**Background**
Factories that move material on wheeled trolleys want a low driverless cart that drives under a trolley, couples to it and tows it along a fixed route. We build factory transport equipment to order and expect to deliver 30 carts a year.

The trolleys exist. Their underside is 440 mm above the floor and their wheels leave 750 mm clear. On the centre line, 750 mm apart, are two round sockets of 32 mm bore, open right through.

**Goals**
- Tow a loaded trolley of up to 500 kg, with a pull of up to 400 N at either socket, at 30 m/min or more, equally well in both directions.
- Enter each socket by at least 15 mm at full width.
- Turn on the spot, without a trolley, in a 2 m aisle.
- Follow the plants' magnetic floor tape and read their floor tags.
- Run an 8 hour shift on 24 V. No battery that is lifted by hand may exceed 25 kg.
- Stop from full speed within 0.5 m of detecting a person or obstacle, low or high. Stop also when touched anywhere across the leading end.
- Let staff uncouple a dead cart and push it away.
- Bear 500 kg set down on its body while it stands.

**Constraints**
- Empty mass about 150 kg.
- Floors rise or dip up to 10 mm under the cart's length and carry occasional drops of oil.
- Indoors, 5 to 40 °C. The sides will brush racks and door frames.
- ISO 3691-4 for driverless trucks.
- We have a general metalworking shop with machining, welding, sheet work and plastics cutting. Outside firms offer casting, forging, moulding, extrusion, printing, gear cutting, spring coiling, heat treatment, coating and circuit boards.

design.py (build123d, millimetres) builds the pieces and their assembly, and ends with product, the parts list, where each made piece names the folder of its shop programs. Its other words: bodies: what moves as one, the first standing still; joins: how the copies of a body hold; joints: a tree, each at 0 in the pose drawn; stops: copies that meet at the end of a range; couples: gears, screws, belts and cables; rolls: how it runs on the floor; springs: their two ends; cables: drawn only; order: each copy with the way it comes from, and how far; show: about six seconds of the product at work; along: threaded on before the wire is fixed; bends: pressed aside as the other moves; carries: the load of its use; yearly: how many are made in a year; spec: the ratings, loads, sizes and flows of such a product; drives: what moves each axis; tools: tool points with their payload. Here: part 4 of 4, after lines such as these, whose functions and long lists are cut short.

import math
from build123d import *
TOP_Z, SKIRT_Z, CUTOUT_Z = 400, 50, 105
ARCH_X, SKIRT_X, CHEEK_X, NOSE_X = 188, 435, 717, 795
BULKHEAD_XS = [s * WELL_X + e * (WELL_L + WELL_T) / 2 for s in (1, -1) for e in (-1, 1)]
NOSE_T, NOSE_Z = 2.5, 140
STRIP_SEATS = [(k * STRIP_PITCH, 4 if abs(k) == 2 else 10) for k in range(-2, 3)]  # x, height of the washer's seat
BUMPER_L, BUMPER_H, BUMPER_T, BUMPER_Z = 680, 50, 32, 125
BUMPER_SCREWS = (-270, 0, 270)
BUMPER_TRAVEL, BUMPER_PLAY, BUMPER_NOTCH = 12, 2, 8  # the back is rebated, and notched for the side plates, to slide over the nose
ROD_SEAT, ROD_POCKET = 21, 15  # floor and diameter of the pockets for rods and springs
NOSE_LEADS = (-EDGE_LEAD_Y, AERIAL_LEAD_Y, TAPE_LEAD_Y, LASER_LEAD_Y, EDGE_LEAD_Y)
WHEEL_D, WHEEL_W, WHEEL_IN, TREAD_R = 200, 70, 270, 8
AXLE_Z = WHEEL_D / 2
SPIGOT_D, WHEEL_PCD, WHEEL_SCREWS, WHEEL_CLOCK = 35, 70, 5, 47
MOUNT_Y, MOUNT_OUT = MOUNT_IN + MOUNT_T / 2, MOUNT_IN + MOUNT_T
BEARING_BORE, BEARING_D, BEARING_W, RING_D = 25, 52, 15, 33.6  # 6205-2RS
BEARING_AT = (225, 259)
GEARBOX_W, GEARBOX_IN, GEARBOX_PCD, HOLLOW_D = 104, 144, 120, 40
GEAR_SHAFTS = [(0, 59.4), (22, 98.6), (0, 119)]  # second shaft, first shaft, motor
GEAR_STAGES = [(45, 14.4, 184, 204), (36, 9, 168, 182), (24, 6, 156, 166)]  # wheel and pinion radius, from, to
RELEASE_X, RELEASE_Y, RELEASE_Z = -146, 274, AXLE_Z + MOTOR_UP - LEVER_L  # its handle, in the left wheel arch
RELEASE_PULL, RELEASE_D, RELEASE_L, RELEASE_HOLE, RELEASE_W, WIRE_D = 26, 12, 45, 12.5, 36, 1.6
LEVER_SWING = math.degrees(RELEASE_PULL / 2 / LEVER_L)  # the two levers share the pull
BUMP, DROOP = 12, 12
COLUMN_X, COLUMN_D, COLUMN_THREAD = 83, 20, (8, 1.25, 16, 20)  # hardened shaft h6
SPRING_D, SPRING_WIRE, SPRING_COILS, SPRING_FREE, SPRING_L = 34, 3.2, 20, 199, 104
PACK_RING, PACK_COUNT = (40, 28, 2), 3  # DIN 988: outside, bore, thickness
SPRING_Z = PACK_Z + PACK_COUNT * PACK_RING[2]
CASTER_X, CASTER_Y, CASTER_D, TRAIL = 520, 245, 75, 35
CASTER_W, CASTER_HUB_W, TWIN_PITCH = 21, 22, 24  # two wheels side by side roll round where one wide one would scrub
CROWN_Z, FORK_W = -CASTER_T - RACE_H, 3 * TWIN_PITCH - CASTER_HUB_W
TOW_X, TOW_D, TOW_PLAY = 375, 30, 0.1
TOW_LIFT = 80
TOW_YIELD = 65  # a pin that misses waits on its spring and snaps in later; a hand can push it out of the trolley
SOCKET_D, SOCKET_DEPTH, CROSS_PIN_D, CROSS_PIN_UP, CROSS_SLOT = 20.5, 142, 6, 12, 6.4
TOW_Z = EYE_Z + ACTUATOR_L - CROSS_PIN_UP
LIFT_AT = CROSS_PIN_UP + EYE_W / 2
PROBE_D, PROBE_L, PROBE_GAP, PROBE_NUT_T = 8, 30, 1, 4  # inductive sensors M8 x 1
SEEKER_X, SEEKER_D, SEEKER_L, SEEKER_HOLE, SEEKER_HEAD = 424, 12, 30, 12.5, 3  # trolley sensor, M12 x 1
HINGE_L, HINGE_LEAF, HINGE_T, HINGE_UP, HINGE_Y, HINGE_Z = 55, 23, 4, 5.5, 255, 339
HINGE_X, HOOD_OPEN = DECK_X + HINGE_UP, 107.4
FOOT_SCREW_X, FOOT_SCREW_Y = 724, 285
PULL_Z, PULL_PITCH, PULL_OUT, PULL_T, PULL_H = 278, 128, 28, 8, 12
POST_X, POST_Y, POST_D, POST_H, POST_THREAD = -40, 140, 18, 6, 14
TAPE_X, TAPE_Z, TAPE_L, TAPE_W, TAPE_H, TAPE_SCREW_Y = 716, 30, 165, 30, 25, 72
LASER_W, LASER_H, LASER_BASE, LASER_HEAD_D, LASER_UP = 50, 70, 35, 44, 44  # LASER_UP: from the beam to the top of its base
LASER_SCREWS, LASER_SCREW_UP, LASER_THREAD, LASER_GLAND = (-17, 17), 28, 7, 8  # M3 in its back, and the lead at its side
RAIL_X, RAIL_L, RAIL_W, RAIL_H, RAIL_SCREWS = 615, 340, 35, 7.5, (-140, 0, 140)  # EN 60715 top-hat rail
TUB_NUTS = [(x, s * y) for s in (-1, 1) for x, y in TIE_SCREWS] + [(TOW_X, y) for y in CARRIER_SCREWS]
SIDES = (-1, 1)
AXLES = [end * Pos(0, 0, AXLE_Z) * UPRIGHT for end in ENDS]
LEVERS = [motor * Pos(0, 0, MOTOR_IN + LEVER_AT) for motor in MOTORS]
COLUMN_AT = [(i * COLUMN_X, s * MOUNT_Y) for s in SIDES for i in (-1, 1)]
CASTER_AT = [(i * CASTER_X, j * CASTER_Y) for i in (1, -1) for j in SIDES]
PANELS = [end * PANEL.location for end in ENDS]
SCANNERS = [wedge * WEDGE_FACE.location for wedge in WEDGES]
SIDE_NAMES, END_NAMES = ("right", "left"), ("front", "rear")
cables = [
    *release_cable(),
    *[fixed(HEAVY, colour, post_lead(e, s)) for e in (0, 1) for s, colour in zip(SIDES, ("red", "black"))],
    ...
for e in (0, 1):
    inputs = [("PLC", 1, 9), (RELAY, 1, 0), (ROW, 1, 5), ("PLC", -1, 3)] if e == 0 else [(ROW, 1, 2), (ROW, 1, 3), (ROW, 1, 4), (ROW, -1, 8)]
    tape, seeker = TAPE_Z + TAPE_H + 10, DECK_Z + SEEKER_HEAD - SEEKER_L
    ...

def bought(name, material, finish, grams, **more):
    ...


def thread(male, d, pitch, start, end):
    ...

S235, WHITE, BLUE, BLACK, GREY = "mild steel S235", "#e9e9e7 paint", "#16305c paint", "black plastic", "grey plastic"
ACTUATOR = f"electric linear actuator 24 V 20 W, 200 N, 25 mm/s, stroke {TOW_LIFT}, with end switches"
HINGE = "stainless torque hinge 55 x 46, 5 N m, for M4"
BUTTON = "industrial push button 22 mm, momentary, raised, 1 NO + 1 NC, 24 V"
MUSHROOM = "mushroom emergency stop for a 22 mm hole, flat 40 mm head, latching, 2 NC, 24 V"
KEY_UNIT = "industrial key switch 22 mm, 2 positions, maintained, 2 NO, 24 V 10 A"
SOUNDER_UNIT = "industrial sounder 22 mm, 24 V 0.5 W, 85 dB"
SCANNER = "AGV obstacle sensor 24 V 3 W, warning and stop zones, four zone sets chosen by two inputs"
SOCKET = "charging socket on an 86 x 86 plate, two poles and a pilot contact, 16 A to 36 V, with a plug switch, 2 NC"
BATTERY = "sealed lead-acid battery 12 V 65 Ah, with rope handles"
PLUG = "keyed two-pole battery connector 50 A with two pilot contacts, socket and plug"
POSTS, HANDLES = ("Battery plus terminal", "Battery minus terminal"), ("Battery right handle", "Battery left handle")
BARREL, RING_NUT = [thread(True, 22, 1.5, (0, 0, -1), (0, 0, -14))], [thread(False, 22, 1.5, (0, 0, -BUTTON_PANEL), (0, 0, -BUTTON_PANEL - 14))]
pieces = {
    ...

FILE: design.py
    "Actuator rod": bought(ACTUATOR, "stainless steel", "chrome", 250),
    "Pin sensor": bought("inductive sensor M8 x 1 x 30, flush, range 3 mm, 24 V 0.2 W", "stainless steel", "stainless steel", 10,
                         threads=[thread(True, PROBE_D, 1, (0, 0, 0), (0, 0, PROBE_L))]),
    "Trolley sensor": bought("photoelectric panel sensor M12 x 1 with a flat head, diffuse, 24 V 0.5 W", "brass", BLACK, 25,
                             threads=[thread(True, SEEKER_D, 1, (0, 0, -SEEKER_HEAD), (0, 0, -SEEKER_L))]),
    "Contact edge": bought("safety contact edge 25 x 25 x 100, switches at 4 mm and 60 N, 24 V, 2 NC, self-adhesive", "rubber", "black rubber", 40),
    "Hinge fixed leaf": bought(HINGE, "stainless steel", "stainless steel", 54),
    "Hinge moving leaf": bought(HINGE, "stainless steel", "stainless steel", 42),
    "Pull handle": bought("flat bow handle 128 x 32, for M4", "aluminium", "chrome", 45, threads=[thread(False, 4, 0.7, (s * PULL_PITCH / 2, 0, 0), (s * PULL_PITCH / 2, 0, 10)) for s in SIDES]),
    "Obstacle sensor base": bought(SCANNER, "aluminium", "#16307a paint", 140),
    "Obstacle sensor cover": bought(SCANNER, "PC", BLACK, 150),
    "Obstacle sensor band": bought(SCANNER, "PC", "#ee8428 plastic", 6),
    "Button bezel": bought(BUTTON, "PA6", BLACK, 12, threads=BARREL),
    "Button block": bought(BUTTON, "PA6", GREY, 32, threads=RING_NUT),
    "Start cap": bought(BUTTON, "PC", "#1fa274 plastic", 3),
    "Stop cap": bought(BUTTON, "PC", "#6e1824 plastic", 3),
    "Reset cap": bought(BUTTON, "PC", "#e6c840 plastic", 3),
    "Emergency stop collar": bought(MUSHROOM, "PA6", "#e8963c plastic", 14, threads=BARREL),
    "Emergency stop head": bought(MUSHROOM, "PA6", "#cc1f24 plastic", 14),
    "Emergency stop block": bought(MUSHROOM, "PA6", GREY, 32, threads=RING_NUT),
    "Key switch bezel": bought(KEY_UNIT, "PA6", BLACK, 12, threads=BARREL),
    "Key switch lock": bought(KEY_UNIT, "zinc alloy", "chrome", 24),
    "Key switch block": bought(KEY_UNIT, "PA6", GREY, 32, threads=RING_NUT),
    "Sounder bezel": bought(SOUNDER_UNIT, "PA6", BLACK, 12, threads=BARREL),
    "Sounder cap": bought(SOUNDER_UNIT, "PC", BLACK, 3),
    "Sounder block": bought(SOUNDER_UNIT, "PA6", GREY, 25, threads=RING_NUT),
    "Battery meter": bought("snap-in battery meter 24 V 0.3 W, 62 x 34", "ABS", "#2a2430 plastic", 25),
    "Charge socket body": bought(SOCKET, "PC", BLACK, 70),
    "Charge socket face": bought(SOCKET, "PC", "white plastic", 25),
    "Battery case": bought(BATTERY, "ABS", "#e8e2e0 plastic", 19500),
    **{name: bought(BATTERY, "brass", "brass", 26, threads=[thread(False, 6, 1, (0, 0, POST_H), (0, 0, POST_H - POST_THREAD))]) for name in POSTS},
    "Post fuse": bought("battery post fuse 50 A in an insulating cover, for M6, with a temperature probe", "PA6", "#e0b830 plastic", 35),
    **{name: bought(BATTERY, "PP", BLACK, 60) for name in HANDLES},
    "Battery socket": bought(PLUG, "PC", "white plastic", 30),
    "Battery plug": bought(PLUG, "PC", "white plastic", 30),
    "Tape sensor": bought("magnetic tape guide sensor 24 V 1.5 W, 165 x 30 x 25", "aluminium", "black paint", 250,
                          threads=[thread(False, 4, 0.7, (0, s * TAPE_SCREW_Y, 0), (0, s * TAPE_SCREW_Y, -9)) for s in SIDES]),
    "Floor scanner": bought("AGV laser area scanner 24 V 3.6 W, 50 x 50 x 70, 270 degrees, 5 m, warning and two-channel stop outputs, four zone sets", "PC", BLACK, 130,
                            threads=[thread(False, 3, 0.5, (-LASER_W / 2, y, LASER_SCREW_UP), (LASER_THREAD - LASER_W / 2, y, LASER_SCREW_UP)) for y in LASER_SCREWS]),
    "Tag reader": bought("RFID tag reader 24 V 2 W, 80 x 80 x 20", "ABS", BLACK, 170),
    "Aerial": bought("self-adhesive 2.4 GHz antenna for metal, 44 x 16 x 12", "ABS", BLACK, 12),
    "Rail": bought(f"top-hat rail EN 60715 35 x 7.5, {RAIL_L} long", "steel", "zinc steel", 115),
    "PLC": bought("PLC 24 V 8 W, 16 digital and 2 analogue inputs, 12 outputs, RS-485 and CAN, rail clip", "PC", "#4a5058 plastic", 400),
    "Radio": bought("wireless serial module 24 V 2 W, rail clip", "PC", "#27507a plastic", 130),
    "Safety relay": bought("two-channel safety relay 24 V 2 W, three 6 A contacts, manual reset, feedback loop, rail clip", "PC", "#e6c020 plastic", 190),
    "Zone relay": bought("two-channel safety relay 24 V 2 W, three 6 A contacts, automatic reset, feedback loop, rail clip", "PC", "#e6c020 plastic", 190),
    "Charge relay": bought("DC relay 25 A, one make and two break contacts, wide-range coil 18-36 V 2 W, continuous duty, rail clip", "PC", GREY, 120),
    "Converter": bought("DC-DC converter 18-36 V to 24 V 100 W, low-voltage cut-off set to 21 V, rail clip", "PC", "#9aa0a6 plastic", 380),
    "Terminal row": bought("row of 10 multi-level terminal blocks 2.5 mm2 24 A with jumpers, rail clip", "PA6", GREY, 150),
    "Supply row": bought("row of 8 terminal blocks 6 mm2 41 A with jumpers, one with a 5 A fuse, rail clip", "PA6", GREY, 120),
    "Fuse holder": bought("fuse holder with 32 A fuse 10 x 38, rail clip", "PA6", "white plastic", 70),
    "Charge fuse": bought("fuse holder with 16 A fuse 10 x 38, rail clip", "PA6", "white plastic", 70),
    "Isolator": bought("isolator switch 63 A, rail clip", "PA6", "#b02a24 plastic", 160),
    "Contactor": bought("DC contactor 40 A with two auxiliary make contacts and two mirror break contacts, coil 24 V 3 W with suppressor, rail clip", "PA6", "#3a3d42 plastic", 400),
    "Precharge relay": bought("precharge relay 24 V 1 W with a 4.7 ohm resistor, and a contactor output that closes at 90 % of the supply, rail clip", "PC", GREY, 90),
    "Motor driver": bought("brushless motor driver 24 V 200 W, 13 A rated, 25 A peak, brake output, RS-485", "aluminium", "black paint", 700)}


# ================================================================ bodies, joins and joints
def nth(k, of, *names):
    """The copies of group k (from 0) when every name has `of` copies to a group."""
    return [f"{name}-{k * of + i + 1}" for name in names for i in range(of)]


def every(count, *names):
    return nth(0, count, *names)


CASTER_NAMES = [f"{end} {side} caster" for end in END_NAMES for side in SIDE_NAMES]
TWIN_NAMES = [f"{name} wheel {n}" for name in CASTER_NAMES for n in (1, 2)]
HOODS = ["Front hood-1", "Rear hood-1"]
GEARMOTOR_PARTS = ["Gearbox case", "Motor housing", "Motor stator", "Hall board", "Brake coil"]
GEAR_TRAIN = ["Gearbox output", "Gearbox second shaft", "Gearbox first shaft", "Motor rotor"]
SCANNER_PARTS = ["Obstacle sensor base", "Obstacle sensor cover", "Obstacle sensor band"]
BUTTONS = [[("Button bezel-1", "Start cap-1", "Button block-1"), ("Button bezel-2", "Stop cap-1", "Button block-2"), ("Button bezel-3", "Reset cap-1", "Button block-3")],
           [("Button bezel-4", "Start cap-2", "Button block-4")]]
for e in (0, 1):
    BUTTONS[e].append(tuple(nth(e, 1, "Emergency stop collar", "Emergency stop head", "Emergency stop block")))
BUTTONS[1] += [("Key switch bezel-1", "Key switch lock-1", "Key switch block-1"), ("Sounder bezel-1", "Sounder cap-1", "Sounder block-1")]
RAIL_ROWS = [["PLC-1", "Radio-1", "Safety relay-1", "Converter-1", "Zone relay-1", "Charge relay-1", "Terminal row-1"],
             ["Fuse holder-1", "Charge fuse-1", "Isolator-1", "Contactor-1", "Contactor-2", "Precharge relay-1", "Supply row-1", "Terminal row-2"]]

bodies = {"frame": ["Deck-1"], "brake release": ["Release handle-1"]}
joins = [["Battery meter-1", HOODS[0], "snap"], ["Aerial-1", "Tape sensor bracket-1", "glue"], ["Release bracket-1", "Tub-2", "weld"], *[[copy, sheet, "press"] for sheet, copies in (
    ("Deck-1", every(8, "Guide nut", "Step nut")), ("Tub-1", every(4, "Reader nut")), ("Control plate-1", every(4, "Standoff") + nth(0, 3, "Rail nut")),
    ("Power plate-1", every(8, "Driver nut") + nth(1, 3, "Rail nut"))) for copy in copies]]
joints = [{"name": "brake release", "type": "slide", "on": "frame", "moves": "brake release", "at": [RELEASE_X, RELEASE_Y, RELEASE_Z], "axis": [0, 1, 0],
           "range": [0, RELEASE_PULL], "holds_by": ["Release bush-1", "Release handle-1"]}]
stops = [{"joint": "brake release", "at": at, "between": ["Release handle-1", "Release bush-1"]} for at in (0, RELEASE_PULL)]
couples, springs, bends, drives = [], [], [], []

for k, (side, s) in enumerate(zip(SIDE_NAMES, SIDES)):
    one = lambda name: f"{name}-{k + 1}"
    carriage, wheel, lever = f"{side} carriage", f"{side} wheel", f"{side} brake lever"
    bodies[carriage] = (nth(k, 1, "Drive plate", "Bearing housing", "Outer spacer", "Bore circlip", *GEARMOTOR_PARTS) + nth(k + 2, 2, "Ball bush")
                        + nth(k, 2, "Guide sleeve", "Sleeve circlip", "Ball bush", "Bush spacer", "Spring seat", "Bearing outer ring")
                        + nth(k, 4, "Housing screw", "Gearbox screw") + nth(k, 2 * PACK_COUNT, "Preload shim"))
    bodies[lever] = [one("Brake lever")]
    bodies[wheel] = (nth(k, 1, "Axle", "Wheel centre", "Tread", "Inner spacer", "Axle collar", "Axle shim", "Key", "End washer", "End screw", "Gearbox output")
                     + nth(k, 2, "Bearing inner ring") + nth(k, WHEEL_SCREWS, "Wheel washer", "Wheel screw"))
    joints += [{"name": carriage, "type": "slide", "on": "frame", "moves": carriage, "at": [COLUMN_X, s * MOUNT_Y, AXLE_Z], "axis": [0, 0, 1], "range": [-DROOP, BUMP]},
               {"name": wheel, "type": "hinge", "on": carriage, "moves": wheel, "at": [0, s * (BEARING_AT[0] + BEARING_W), AXLE_Z], "axis": [0, 1, 0]},
               {"name": lever, "type": "hinge", "on": carriage, "moves": lever, "at": list(LEVERS[k].position), "axis": [-s, 0, 0], "range": [0, LEVER_SWING]}]
    couples.append({"follows": lever, "drive": "brake release", "ratio": LEVER_SWING / RELEASE_PULL, "cable": True})
    slower = wheel
    for stage, shaft in enumerate(("second shaft", "first shaft", "rotor")):
        name, (big, small, *_) = f"{side} {shaft}", GEAR_STAGES[stage]
        bodies[name] = [one(GEAR_TRAIN[stage + 1])] + [one("Brake disc")] * (shaft == "rotor")
        at = (AXLES[k] * Pos(*GEAR_SHAFTS[stage], GEARBOX_IN)).position
        joints.append({"name": name, "type": "hinge", "on": carriage, "moves": name, "at": list(at), "axis": [0, 1, 0]})
        couples.append({"follows": name, "drive": slower, "ratio": -big / small, "between": [one(GEAR_TRAIN[stage + 1]), one(GEAR_TRAIN[stage])], "unit": True})
        slower = name
    stops += [{"joint": carriage, "at": BUMP, "between": [f"Spring seat-{2 * k + 1}", f"Bump sleeve-{2 * k + 1}"]},
              {"joint": carriage, "at": -DROOP, "between": [f"Guide sleeve-{2 * k + 1}", one("Tie bar")]}]
    springs += [{"copy": copy, "from": ["frame", [x, y, SPRING_Z + SPRING_L]], "to": [carriage, [x, y, SPRING_Z]]}
                for copy, (x, y) in zip(nth(k, 2, "Spring"), COLUMN_AT[2 * k:])]
    # 0.65 N m x 50 x 0.85 = 27 N m; 3000 rpm / 50 on a 200 mm wheel = 38 m/min. Starting with 500 kg takes 200 N a wheel; the gearmotor
    # gives 270. The columns take the pull square to their travel, so the tread grips alike both ways: 250 N at a friction of 0.5, and
    # 228 at full droop. The casters keep 680 N of the cart's weight. Swung inward they hold 330 N m, or 750 N at a pin 440 above the
    # floor; the two treads slip at 700 N even at a friction of 0.7, so no torque rears the cart. Sideways 165 N m hold, and the
    # train asks 77 in a 1.3 m curve. The brakes drag with 235 N a wheel, under the grip, and ask 178 N m: with 0.15 s to react
    # the train stops in 0.38 m, inside the 0.6 m stop zone.
    drives.append({"joint": wheel, "by": [one("Motor stator"), one("Motor rotor")], "rated": 27, "peak": 48, "speed": 360, "brake": True})
    # MIG fillet welds: continuous at lugs, sleeves, tubes, bridges and bay floors, stitched on the thin sheets
    joins += [[one("Side plate"), other, "weld"] for other in ["Deck-1", *every(4, "Bulkhead"), *every(2, "Tub", "Bay floor", "Nose")]]
    joins += [[clinch, one("Side plate"), "press"] for clinch in nth(k, len(STRIP_SEATS), "Strip nut")]
    for n in (2 * k + 1, 2 * k + 2):
        joins += [[f"Guide sleeve-{n}", one("Drive plate"), "weld"], [f"Sleeve circlip-{n}", f"Guide sleeve-{n}", "snap"],
                  [f"Bump sleeve-{n}", f"Column-{n}", "press"], [f"Shaft circlip-{n}", f"Column-{n}", "snap"]]
    joins += [[one("Spring bridge"), "Bulkhead-1", "weld"], [one("Spring bridge"), "Bulkhead-4", "weld"],
              [one("Tread"), one("Wheel centre"), "overmould"], [one("Bore circlip"), one("Bearing housing"), "snap"],
              *[[inner, one("Axle"), "press"] for inner in nth(k, 2, "Bearing inner ring")]]

for k, (name, (x, y)) in enumerate(zip(CASTER_NAMES, CASTER_AT)):
    bodies[name] = nth(k, 1, "Caster fork", "Caster axle")
    joints.append({"name": name, "type": "hinge", "on": "frame", "moves": name, "at": [x, y, CUTOUT_Z + CROWN_Z], "axis": [0, 0, 1]})
    for twin, copy, s in zip(TWIN_NAMES[2 * k:], nth(k, 2, "Caster wheel"), SIDES):
        bodies[twin] = [copy]
        joints.append({"name": twin, "type": "hinge", "on": name, "moves": twin, "at": [x - TRAIL, y + s * TWIN_PITCH / 2, CASTER_D / 2], "axis": [0, 1, 0]})

for e, (end, s) in enumerate(zip(END_NAMES, (1, -1))):
    one = lambda name: f"{name}-{e + 1}"
    pin, rod, give, bumper, lid = f"{end} pin", f"{end} rod", f"{end} pin yield", f"{end} bumper", f"{end} hood"
    bodies[rod], bodies[pin] = nth(e, 1, "Actuator rod", "Cross pin"), [one("Tow pin")]
    bodies[bumper] = [one("Bumper")] + nth(e, 3, "Bumper rod", "Bumper clip", "Bumper washer", "Bumper screw")
    bodies[lid] = ([HOODS[e], *[copy for button in BUTTONS[e] for copy in button]] + nth(e, 1, "Pull handle", "Hinge strip", "Button strip", "Loom saddle", "Hood grommet", "Sensor wedge", *SCANNER_PARTS)
                   + nth(e, 2, "Hinge moving leaf", "Handle screw", "Wedge screw", "Obstacle sensor screw") + nth(e, 4, "Hinge screw"))
    joints += [{"name": pin, "type": "slide", "on": "frame", "moves": rod, "at": [s * TOW_X, 0, TOW_Z - 10], "axis": [0, 0, 1], "range": [0, TOW_LIFT]},
               {"name": give, "type": "slide", "on": rod, "moves": pin, "at": [s * TOW_X, 0, TOW_Z + CROSS_PIN_UP], "axis": [0, 0, -1], "range": [0, TOW_YIELD],
                "after": {pin: TOW_LIFT}},
               {"name": bumper, "type": "slide", "on": "frame", "moves": bumper, "at": [s * NOSE_X, 0, BUMPER_Z], "axis": [-s, 0, 0], "range": [0, BUMPER_TRAVEL]}]
    stops += [*[{"joint": give, "at": at, "between": [one("Tow pin"), one("Cross pin")]} for at in (0, TOW_YIELD)],
              {"joint": bumper, "at": 0, "between": [f"Bumper clip-{3 * e + 1}", one("Nose")]},
              {"joint": bumper, "at": BUMPER_TRAVEL, "between": [one("Bumper"), one("Nose")]}]
    springs.append({"copy": one("Pin spring"), "from": [rod, [s * TOW_X, 0, TOW_Z + LIFT_AT]], "to": [pin, [s * TOW_X, 0, TOW_Z + SOCKET_DEPTH]]})
    springs += [{"copy": copy, "from": ["frame", [s * NOSE_X, s * y, BUMPER_Z]], "to": [bumper, [s * (NOSE_X + ROD_SEAT), s * y, BUMPER_Z]]}
                for copy, y in zip(nth(e, 3, "Bumper spring"), BUMPER_SCREWS)]
    bends += [[edge, one("Bumper")] for edge in nth(e, 2, "Contact edge")]
    # The actuator has no brake: its screw locks itself
    drives.append({"joint": pin, "by": [one("Actuator housing"), one("Actuator rod")], "rated": 200, "peak": 300, "speed": 25, "brake": True})
    locks = {}
    for copy, side in zip(nth(e, 2, "Foot screw"), SIDES):
        name = f"{lid} screw {copy[-1]}"
        bodies[name], locks[name] = [copy], 3600
        joints.append({"name": name, "type": "screw", "on": "frame", "moves": name, "at": [s * FOOT_SCREW_X, s * side * FOOT_SCREW_Y, NOSE_Z],
                       "axis": [0, 0, 1], "pitch": 0.8, "range": [0, 3600], "comes_out": True})
    # The hinges hold 10 N m: the level hood asks 8, the open one 0.5, or 2 on a 10 degree slope. It ends against the deck's edge.
    joints.append({"name": lid, "type": "hinge", "on": "frame", "moves": lid, "at": [s * HINGE_X, 0, HINGE_Z], "axis": [0, -s, 0], "range": [0, HOOD_OPEN],
                   "after": locks, "holds_by": [f"Hinge fixed leaf-{2 * e + 1}", f"Hinge moving leaf-{2 * e + 1}"]})
    joins += [[bulkhead, other, "weld"] for bulkhead in nth(e, 2, "Bulkhead") for other in ("Deck-1", one("Battery well"))]
    joins += [[one("Battery well"), "Deck-1", "weld"], [one("Battery well"), one("Tub"), "weld"], [one("Bay floor"), one("Tub"), "weld"],
              [one("Cross tube"), one("Bay floor"), "weld"], [one("Pin shelf"), "Deck-1", "weld"], [one("Pin shelf"), f"Bulkhead-{(2, 3)[e]}", "weld"],
              *[[lug, one("Pin carrier"), "weld"] for lug in nth(e, 2, "Actuator lug")], [one("Sensor nut"), "Deck-1", "weld"],
              *[[clinch, one("Tub"), "press"] for clinch in nth(e, len(TUB_NUTS), "Tub nut")],
              *[[clinch, one("Tape sensor bracket"), "press"] for clinch in nth(e, 2, "Bracket nut")], [one("Battery collar"), one("Battery mat"), "glue"],
              *[[clinch, one("Battery well"), "press"] for clinch in nth(e, 2, "Clinch nut")],
              [one("Nose"), one("Bay floor"), "weld"], *[[clinch, one("Nose"), "press"] for clinch in nth(e, 2, "Foot nut")],
              *[[ring_copy, one("Nose"), "snap"] for ring_copy in nth(e, len(NOSE_LEADS), "Nose grommet")],
              [one("Hood grommet"), HOODS[e], "snap"], [one("Loom saddle"), HOODS[e], "glue"], [one("Well grommet"), one("Lead niche"), "snap"],
              [one("Lead niche"), one("Battery well"), "weld"], [one("Lead niche"), "Deck-1", "weld"],
              *[[f"Duct grommet-{k + 1}", f"Bulkhead-{k // 2 + 1}", "snap"] for k in range(4 * e, 4 * e + 4)],
              *[[edge, one("Nose"), "glue"] for edge in nth(e, 2, "Contact edge")],
              *[[clip, shaft, "snap"] for clip, shaft in zip(nth(e, 3, "Bumper clip"), nth(e, 3, "Bumper rod"))],
              [one("Cross pin"), one("Actuator rod"), "press"], [one("Battery mat"), one("Battery well"), "glue"],
              *[[unit, one("Rail"), "snap"] for unit in RAIL_ROWS[e]]]
bodies["front hood"] += ["Battery meter-1", "Charge socket body-1", "Charge socket face-1", *every(2, "Socket screw", "Socket nut")]


# ================================================================ order of assembly
def step(copies, way=None, travel=0):
    copies = [copies] if isinstance(copies, str) else copies
    if way is None:
        return {"put": copies}
    return {"put": copies, "path": [list(move) for move in way]} if not travel else {"put": copies, "from": list(way), "travel": travel}


# Screws that go into tapped holes or clinch nuts get medium threadlocker, except the hoods' foot screws and the post screws.
ABOVE, BELOW = (0, 0, 1), (0, 0, -1)
order = []
for e in (0, 1):
    order.append({"group": f"{END_NAMES[e]} well", "steps": [step(f"Battery well-{e + 1}"), step(nth(e, 2, "Clinch nut"), BELOW, 20),
                                                            step(f"Lead niche-{e + 1}", (0, 1, 0), 30)]})
    order.append({"group": f"{END_NAMES[e]} tub", "steps": [step(f"Tub-{e + 1}"), step(nth(e, len(TUB_NUTS), "Tub nut"), ABOVE, 200),
                                                           (step(every(4, "Reader nut"), ABOVE, 200), step("Release bracket-1", (1, 0, 0), 30))[e]]})
    order.append({"group": f"{END_NAMES[e]} nose", "steps": [step(f"Nose-{e + 1}"), step(nth(e, 2, "Foot nut"), BELOW, 100)]})
    order.append({"group": f"{SIDE_NAMES[e]} side", "steps": [step(f"Side plate-{e + 1}"), step(nth(e, len(STRIP_SEATS), "Strip nut"), (0, -SIDES[e], 0), 20)]})
    order.append({"group": f"{END_NAMES[e]} floor", "steps": [step(f"Bay floor-{e + 1}"), step(f"Cross tube-{e + 1}", BELOW, 30)]})
order += [step("Deck-1"), step(every(8, "Guide nut"), BELOW, 90), step(every(2, "Sensor nut"), BELOW, 90), step(nth(0, 4, "Step nut"), [(-10, 0, 0), (0, 0, -70)]),
          step(nth(1, 4, "Step nut"), [(10, 0, 0), (0, 0, -70)]), step(every(4, "Bulkhead"), BELOW, 250), step(every(2, "Spring bridge"), BELOW, 250),
          step(["@front well"], BELOW, 250), step(["@rear well"], BELOW, 250),
          step(every(2, "Pin shelf"), BELOW, 200), step(["@front tub"], BELOW, 250), step(["@rear tub"], BELOW, 250),
          step(["@right side"], (0, -1, 0), 50), step(["@left side"], (0, 1, 0), 50)]
for e, s in enumerate((1, -1)):
    order += [step([f"@{END_NAMES[e]} floor"], (s, 0, 0), 400), step([f"@{END_NAMES[e]} nose"], (s, 0, 0), 150)]
for k in range(len(BULKHEAD_XS)):
    order.append(step(nth(k, 2, "Duct grommet"), [(12, 0, 0), (0, 0, -1)]))
order.append(step(every(2, "Well grommet"), [(0, -20, 0), (0, 0, 60)]))
for e, s in enumerate((1, -1)):
    order.append(step(nth(e, len(NOSE_LEADS), "Nose grommet"), [(-s * 20, 0, 0), (0, 0, 100)]))
for k in range(4):
    order.append(step(nth(k, 1, "Caster plate", "Caster fork", "Caster axle") + nth(k, 2, "Caster wheel"), BELOW, 150))
for k, s in enumerate(SIDES):
    order.append(step(every(16, "Caster nut")[k::2], [(0, s * 15, 0), (0, 0, -120)]))
order.append(step(every(16, "Caster screw"), ABOVE, 300))

# Each drive is built on the bench with its columns and springs, and goes in from below with four screws.
for k, (side, s) in enumerate(zip(SIDE_NAMES, SIDES)):
    one = lambda name: f"{name}-{k + 1}"
    out, inward = (0, s, 0), (0, -s, 0)
    bearing = lambda i: [f"Bearing outer ring-{2 * k + i}", f"Bearing inner ring-{2 * k + i}"]
    order += [
        {"group": f"{side} columns", "steps": [step(one("Tie bar")), step(nth(k, 2, "Column"), ABOVE, 30), step(nth(k, 2, "Column screw"), BELOW, 40)]},
        {"group": f"{side} drive", "steps": [
            step(one("Drive plate")), step(nth(k, 2, "Guide sleeve"), out, 60), step(nth(k, 2, "Sleeve circlip"), BELOW, 40),
            step(nth(k, 2, "Ball bush"), ABOVE, 170), step(nth(k, 2, "Bush spacer"), ABOVE, 170), step(nth(k + 2, 2, "Ball bush"), ABOVE, 170),
            step(nth(k, 2, "Spring seat"), ABOVE, 40), *[step(nth(k, 2 * PACK_COUNT, "Preload shim")[i::PACK_COUNT], ABOVE, 60) for i in range(PACK_COUNT)],
            step(one("Bearing housing"), out, 80), step(nth(k, 4, "Housing screw"), out, 80),
            step(bearing(2), inward, 120), step([one("Outer spacer"), one("Inner spacer")], inward, 120), step(bearing(1), inward, 120),
            step(one("Bore circlip"), inward, 80), step(one("Axle"), out, 160), step(one("Axle collar"), inward, 120),
            step(one("Axle shim"), inward, 120), step(one("Key"), ABOVE, 80),
            step(nth(k, 1, *GEARMOTOR_PARTS, *GEAR_TRAIN, "Brake disc", "Brake lever"), inward, 120), step(nth(k, 4, "Gearbox screw"), out, 120),
            step(one("End washer"), inward, 150), step(one("End screw"), inward, 150),
            step([f"@{side} columns"], BELOW, 330), step(nth(k, 2, "Bump sleeve"), ABOVE, 100), step(nth(k, 2, "Spring"), ABOVE, 140),
            step(nth(k + 2, 2, "Spring seat"), ABOVE, 70), step(nth(k, 2, "Shaft circlip"), ABOVE, 20)]},
        step([f"@{side} drive"], BELOW, 350), step(nth(k, 4, "Tie washer"), BELOW, 40), step(nth(k, 4, "Tie screw"), BELOW, 40),
        {"group": f"{side} tyre", "steps": [step(one("Wheel centre")), step(one("Tread"), out, 100)]},  # the tread is moulded in place
        step([f"@{side} tyre"], out, 100), step(nth(k, WHEEL_SCREWS, "Wheel washer"), out, 80), step(nth(k, WHEEL_SCREWS, "Wheel screw"), out, 80),
        step(one("Rub strip"), out, 40), step(nth(k, len(STRIP_SEATS), "Strip washer"), out, 40),
        step(nth(k, 3, "Strip screw") + nth(k, 2, "Strip end screw"), out, 40)]
order += [step(["Release bush-1", "Release handle-1"], (0, 1, 0), 130), step("Release nut-1", [(0, -50, 0), (-12, 0, 0), (0, 0, -120)]),
          step("Tag reader-1", BELOW, 60), step(every(4, "Reader screw"), BELOW, 60)]

for e, (end, s) in enumerate(zip(END_NAMES, (1, -1))):
    one = lambda name: f"{name}-{e + 1}"
    ahead, back = (s, 0, 0), (-s, 0, 0)
    face, scan = (PANELS[e] * Pos(0, 0, 1)).position - PANELS[e].position, (SCANNERS[e] * Pos(0, 0, 1)).position - SCANNERS[e].position
    plate = [step(("Control plate-1", "Power plate-1")[e]), step(nth(e, 3, "Rail nut"), BELOW, 20)]
    if e == 0:
        plate += [step(every(4, "Standoff"), BELOW, 20), step("Pin board-1", ABOVE, 30), step(every(4, "Board screw"), ABOVE, 30)]
    else:
        plate += [step(every(8, "Driver nut"), BELOW, 20), step(every(2, "Motor driver"), ABOVE, 60), step(every(8, "Driver screw"), ABOVE, 80)]
    plate += [step(one("Rail"), ABOVE, 80), step(nth(e, 3, "Rail screw"), ABOVE, 80), step(RAIL_ROWS[e], ABOVE, 80)]
    fittings = [step(HOODS[e]), step(one("Loom saddle"), -face, 220), step(one("Button strip"), -face, 160)]
    for bezel_copy, cap_copy, block_copy in BUTTONS[e]:
        fittings += [step([bezel_copy, cap_copy], face, 60), step(block_copy, -face, 160)]
    if e == 0:
        fittings += [step("Battery meter-1", face, 60), step(["Charge socket body-1", "Charge socket face-1"], face, 60),
                     step(every(2, "Socket screw"), face, 60), step(every(2, "Socket nut"), -face, 200)]
    fittings += [step(one("Pull handle"), ahead, 60), step(nth(e, 2, "Handle screw"), [(-s * 20, 0, 0), (0, 0, -160)]),
                 step(one("Hood grommet"), ahead, 40), step(one("Sensor wedge"), ahead, 60), step(nth(e, 2, "Wedge screw"), back, 300),
                 step(nth(e, 1, *SCANNER_PARTS), scan, 80), step(nth(e, 2, "Obstacle sensor screw"), scan, 100)]
    fittings += [step([f"Hinge fixed leaf-{2 * e + 2 - i}", f"Hinge moving leaf-{2 * e + 1 + i}"], face, 60) for i in (0, 1)]
    fittings += [step(one("Hinge strip"), -face, 220), step(nth(e, 4, "Hinge screw"), face, 60)]
    order += [
        {"group": f"{end} pin unit", "steps": [
            step(one("Pin carrier")), step(nth(e, 2, "Actuator lug"), back, 60), step(nth(e, 2, "Pin sensor"), ahead, 40),
            step(nth(e, 2, "Pin sensor nut"), ahead, 40), step(nth(e + 2, 2, "Pin sensor nut"), back, 80),
            step(nth(e, 1, "Actuator housing", "Actuator motor", "Actuator rod"), back, 80), step(one("Eye screw"), (0, s, 0), 100), step(one("Eye nut"), (0, -s, 0), 100),
            step(one("Pin spring"), ABOVE, 100), step(one("Tow pin"), ABOVE, 160), step(one("Cross pin"), (0, s, 0), 80)]},
        step(one("Pin guide"), ABOVE, 100), step(nth(e, 4, "Guide screw"), ABOVE, 40), step(one("Trolley sensor"), ABOVE, 70),
        step([f"@{end} pin unit"], BELOW, 380), step(nth(e, 2, "Carrier washer"), BELOW, 40), step(nth(e, 2, "Carrier screw"), BELOW, 40),
        {"group": f"{end} bumper", "steps": [step(one("Bumper")), step(nth(e, 3, "Bumper rod"), back, 40), step(nth(e, 3, "Bumper washer"), ahead, 30),
                                             step(nth(e, 3, "Bumper screw"), ahead, 30), step(nth(e, 3, "Bumper spring"), back, 150)]},
        step(nth(e, 2, "Contact edge"), ahead, 40), step([f"@{end} bumper"], ahead, 140), step(nth(e, 3, "Bumper clip"), BELOW, 100),
        {"group": f"{end} tape sensor", "steps": [step(one("Tape sensor bracket")), step(nth(e, 2, "Bracket nut"), back, 90), step(one("Tape sensor"), BELOW, 30),
                                                  step(nth(e, 2, "Tape sensor screw"), ABOVE, 50), step(one("Floor scanner"), ahead, 70),
                                                  step(nth(e, 2, "Floor scanner screw"), back, 50)] + [step("Aerial-1", ABOVE, 50)] * (e == 0)},
        step([f"@{end} tape sensor"], BELOW, 80), step(nth(e, 2, "Bracket screw"), ahead, 60),
        {"group": f"{end} electrics", "steps": plate}, step([f"@{end} electrics"], [(0, 0, 40), (s * 30, 0, 0), (0, 0, 260)]),
        step(nth(e, 4, "Plate screw"), ABOVE, 300),
        {"group": f"{end} hood", "steps": fittings}, step([f"@{end} hood"], ABOVE, 300),
        step(nth(e, 4, "Step screw"), [(s * 20, 0, 0), (0, 0, 80)]), step(nth(e, 2, "Foot screw"), ABOVE, 280),
        step(one("Battery mat"), ABOVE, 250), step(one("Battery collar"), ABOVE, 250),
        step(nth(e, 1, "Battery case", *POSTS, *HANDLES), ABOVE, 280),
        step(one("Post fuse"), ABOVE, 80), step(nth(e, 2, "Post screw"), ABOVE, 80), step(nth(e, 2, "Battery rod"), ABOVE, 280),
        {"group": f"{end} battery bar", "steps": [step(one("Battery bar")), step(one("Battery socket"), (0, -1, 0), 40), step(nth(e, 2, "Plug screw"), (0, -1, 0), 50),
                                                  step(one("Battery plug"), [(12, 0, 0), (0, 0, 60)])]},
        step([f"@{end} battery bar"], ABOVE, 90), step(nth(e, 2, "Battery nut"), ABOVE, 90)]

PAYLOAD_KG, TOW_N = 500, 400
product = {
    "name": "Low-profile 500 kg line-guided cart",
    "yearly": 30,
    "pieces": pieces, "bodies": bodies, "joins": joins, "joints": joints, "stops": stops, "couples": couples, "springs": springs, "bends": bends, "drives": drives,
    "rolls": {"along": [1, 0, 0], "wheels": [[f"{side} wheel", f"Tread-{k + 1}"] for k, side in enumerate(SIDE_NAMES)]
              + [[twin, f"Caster wheel-{k + 1}"] for k, twin in enumerate(TWIN_NAMES)]},
    "tools": [{"on": "Deck-1", "at": [0, 0, TOP_Z], "payload_kg": PAYLOAD_KG}],
    "carries": [{"on": ["Side plate-1", "Side plate-2"], "newtons": round(PAYLOAD_KG * 9.81)}],
    "spec": {"grams": 150000, "size": [2 * (NOSE_X + BUMPER_T), 2 * (WHEEL_IN + WHEEL_W), None], "volts": 24, "run_hours": 8,
             "loads": [{"on": f"Tow pin-{e + 1}", "newtons": TOW_N, "way": [-1, 0, 0], "at": [s * TOW_X, 0, TOP_Z]} for e, s in enumerate((1, -1))]},
    "cables": cables,
    "order": order,
    "show": [{"move": {"roll": 600}, "seconds": 1.8}, {"move": {"front pin": TOW_LIFT, "rear pin": TOW_LIFT}, "seconds": 1},
             {"move": {name: 180 for name in CASTER_NAMES}, "seconds": 0.8}, {"move": {"roll": 0}, "seconds": 1.8},
             {"move": {"front pin": 0, "rear pin": 0}, "seconds": 1}]}
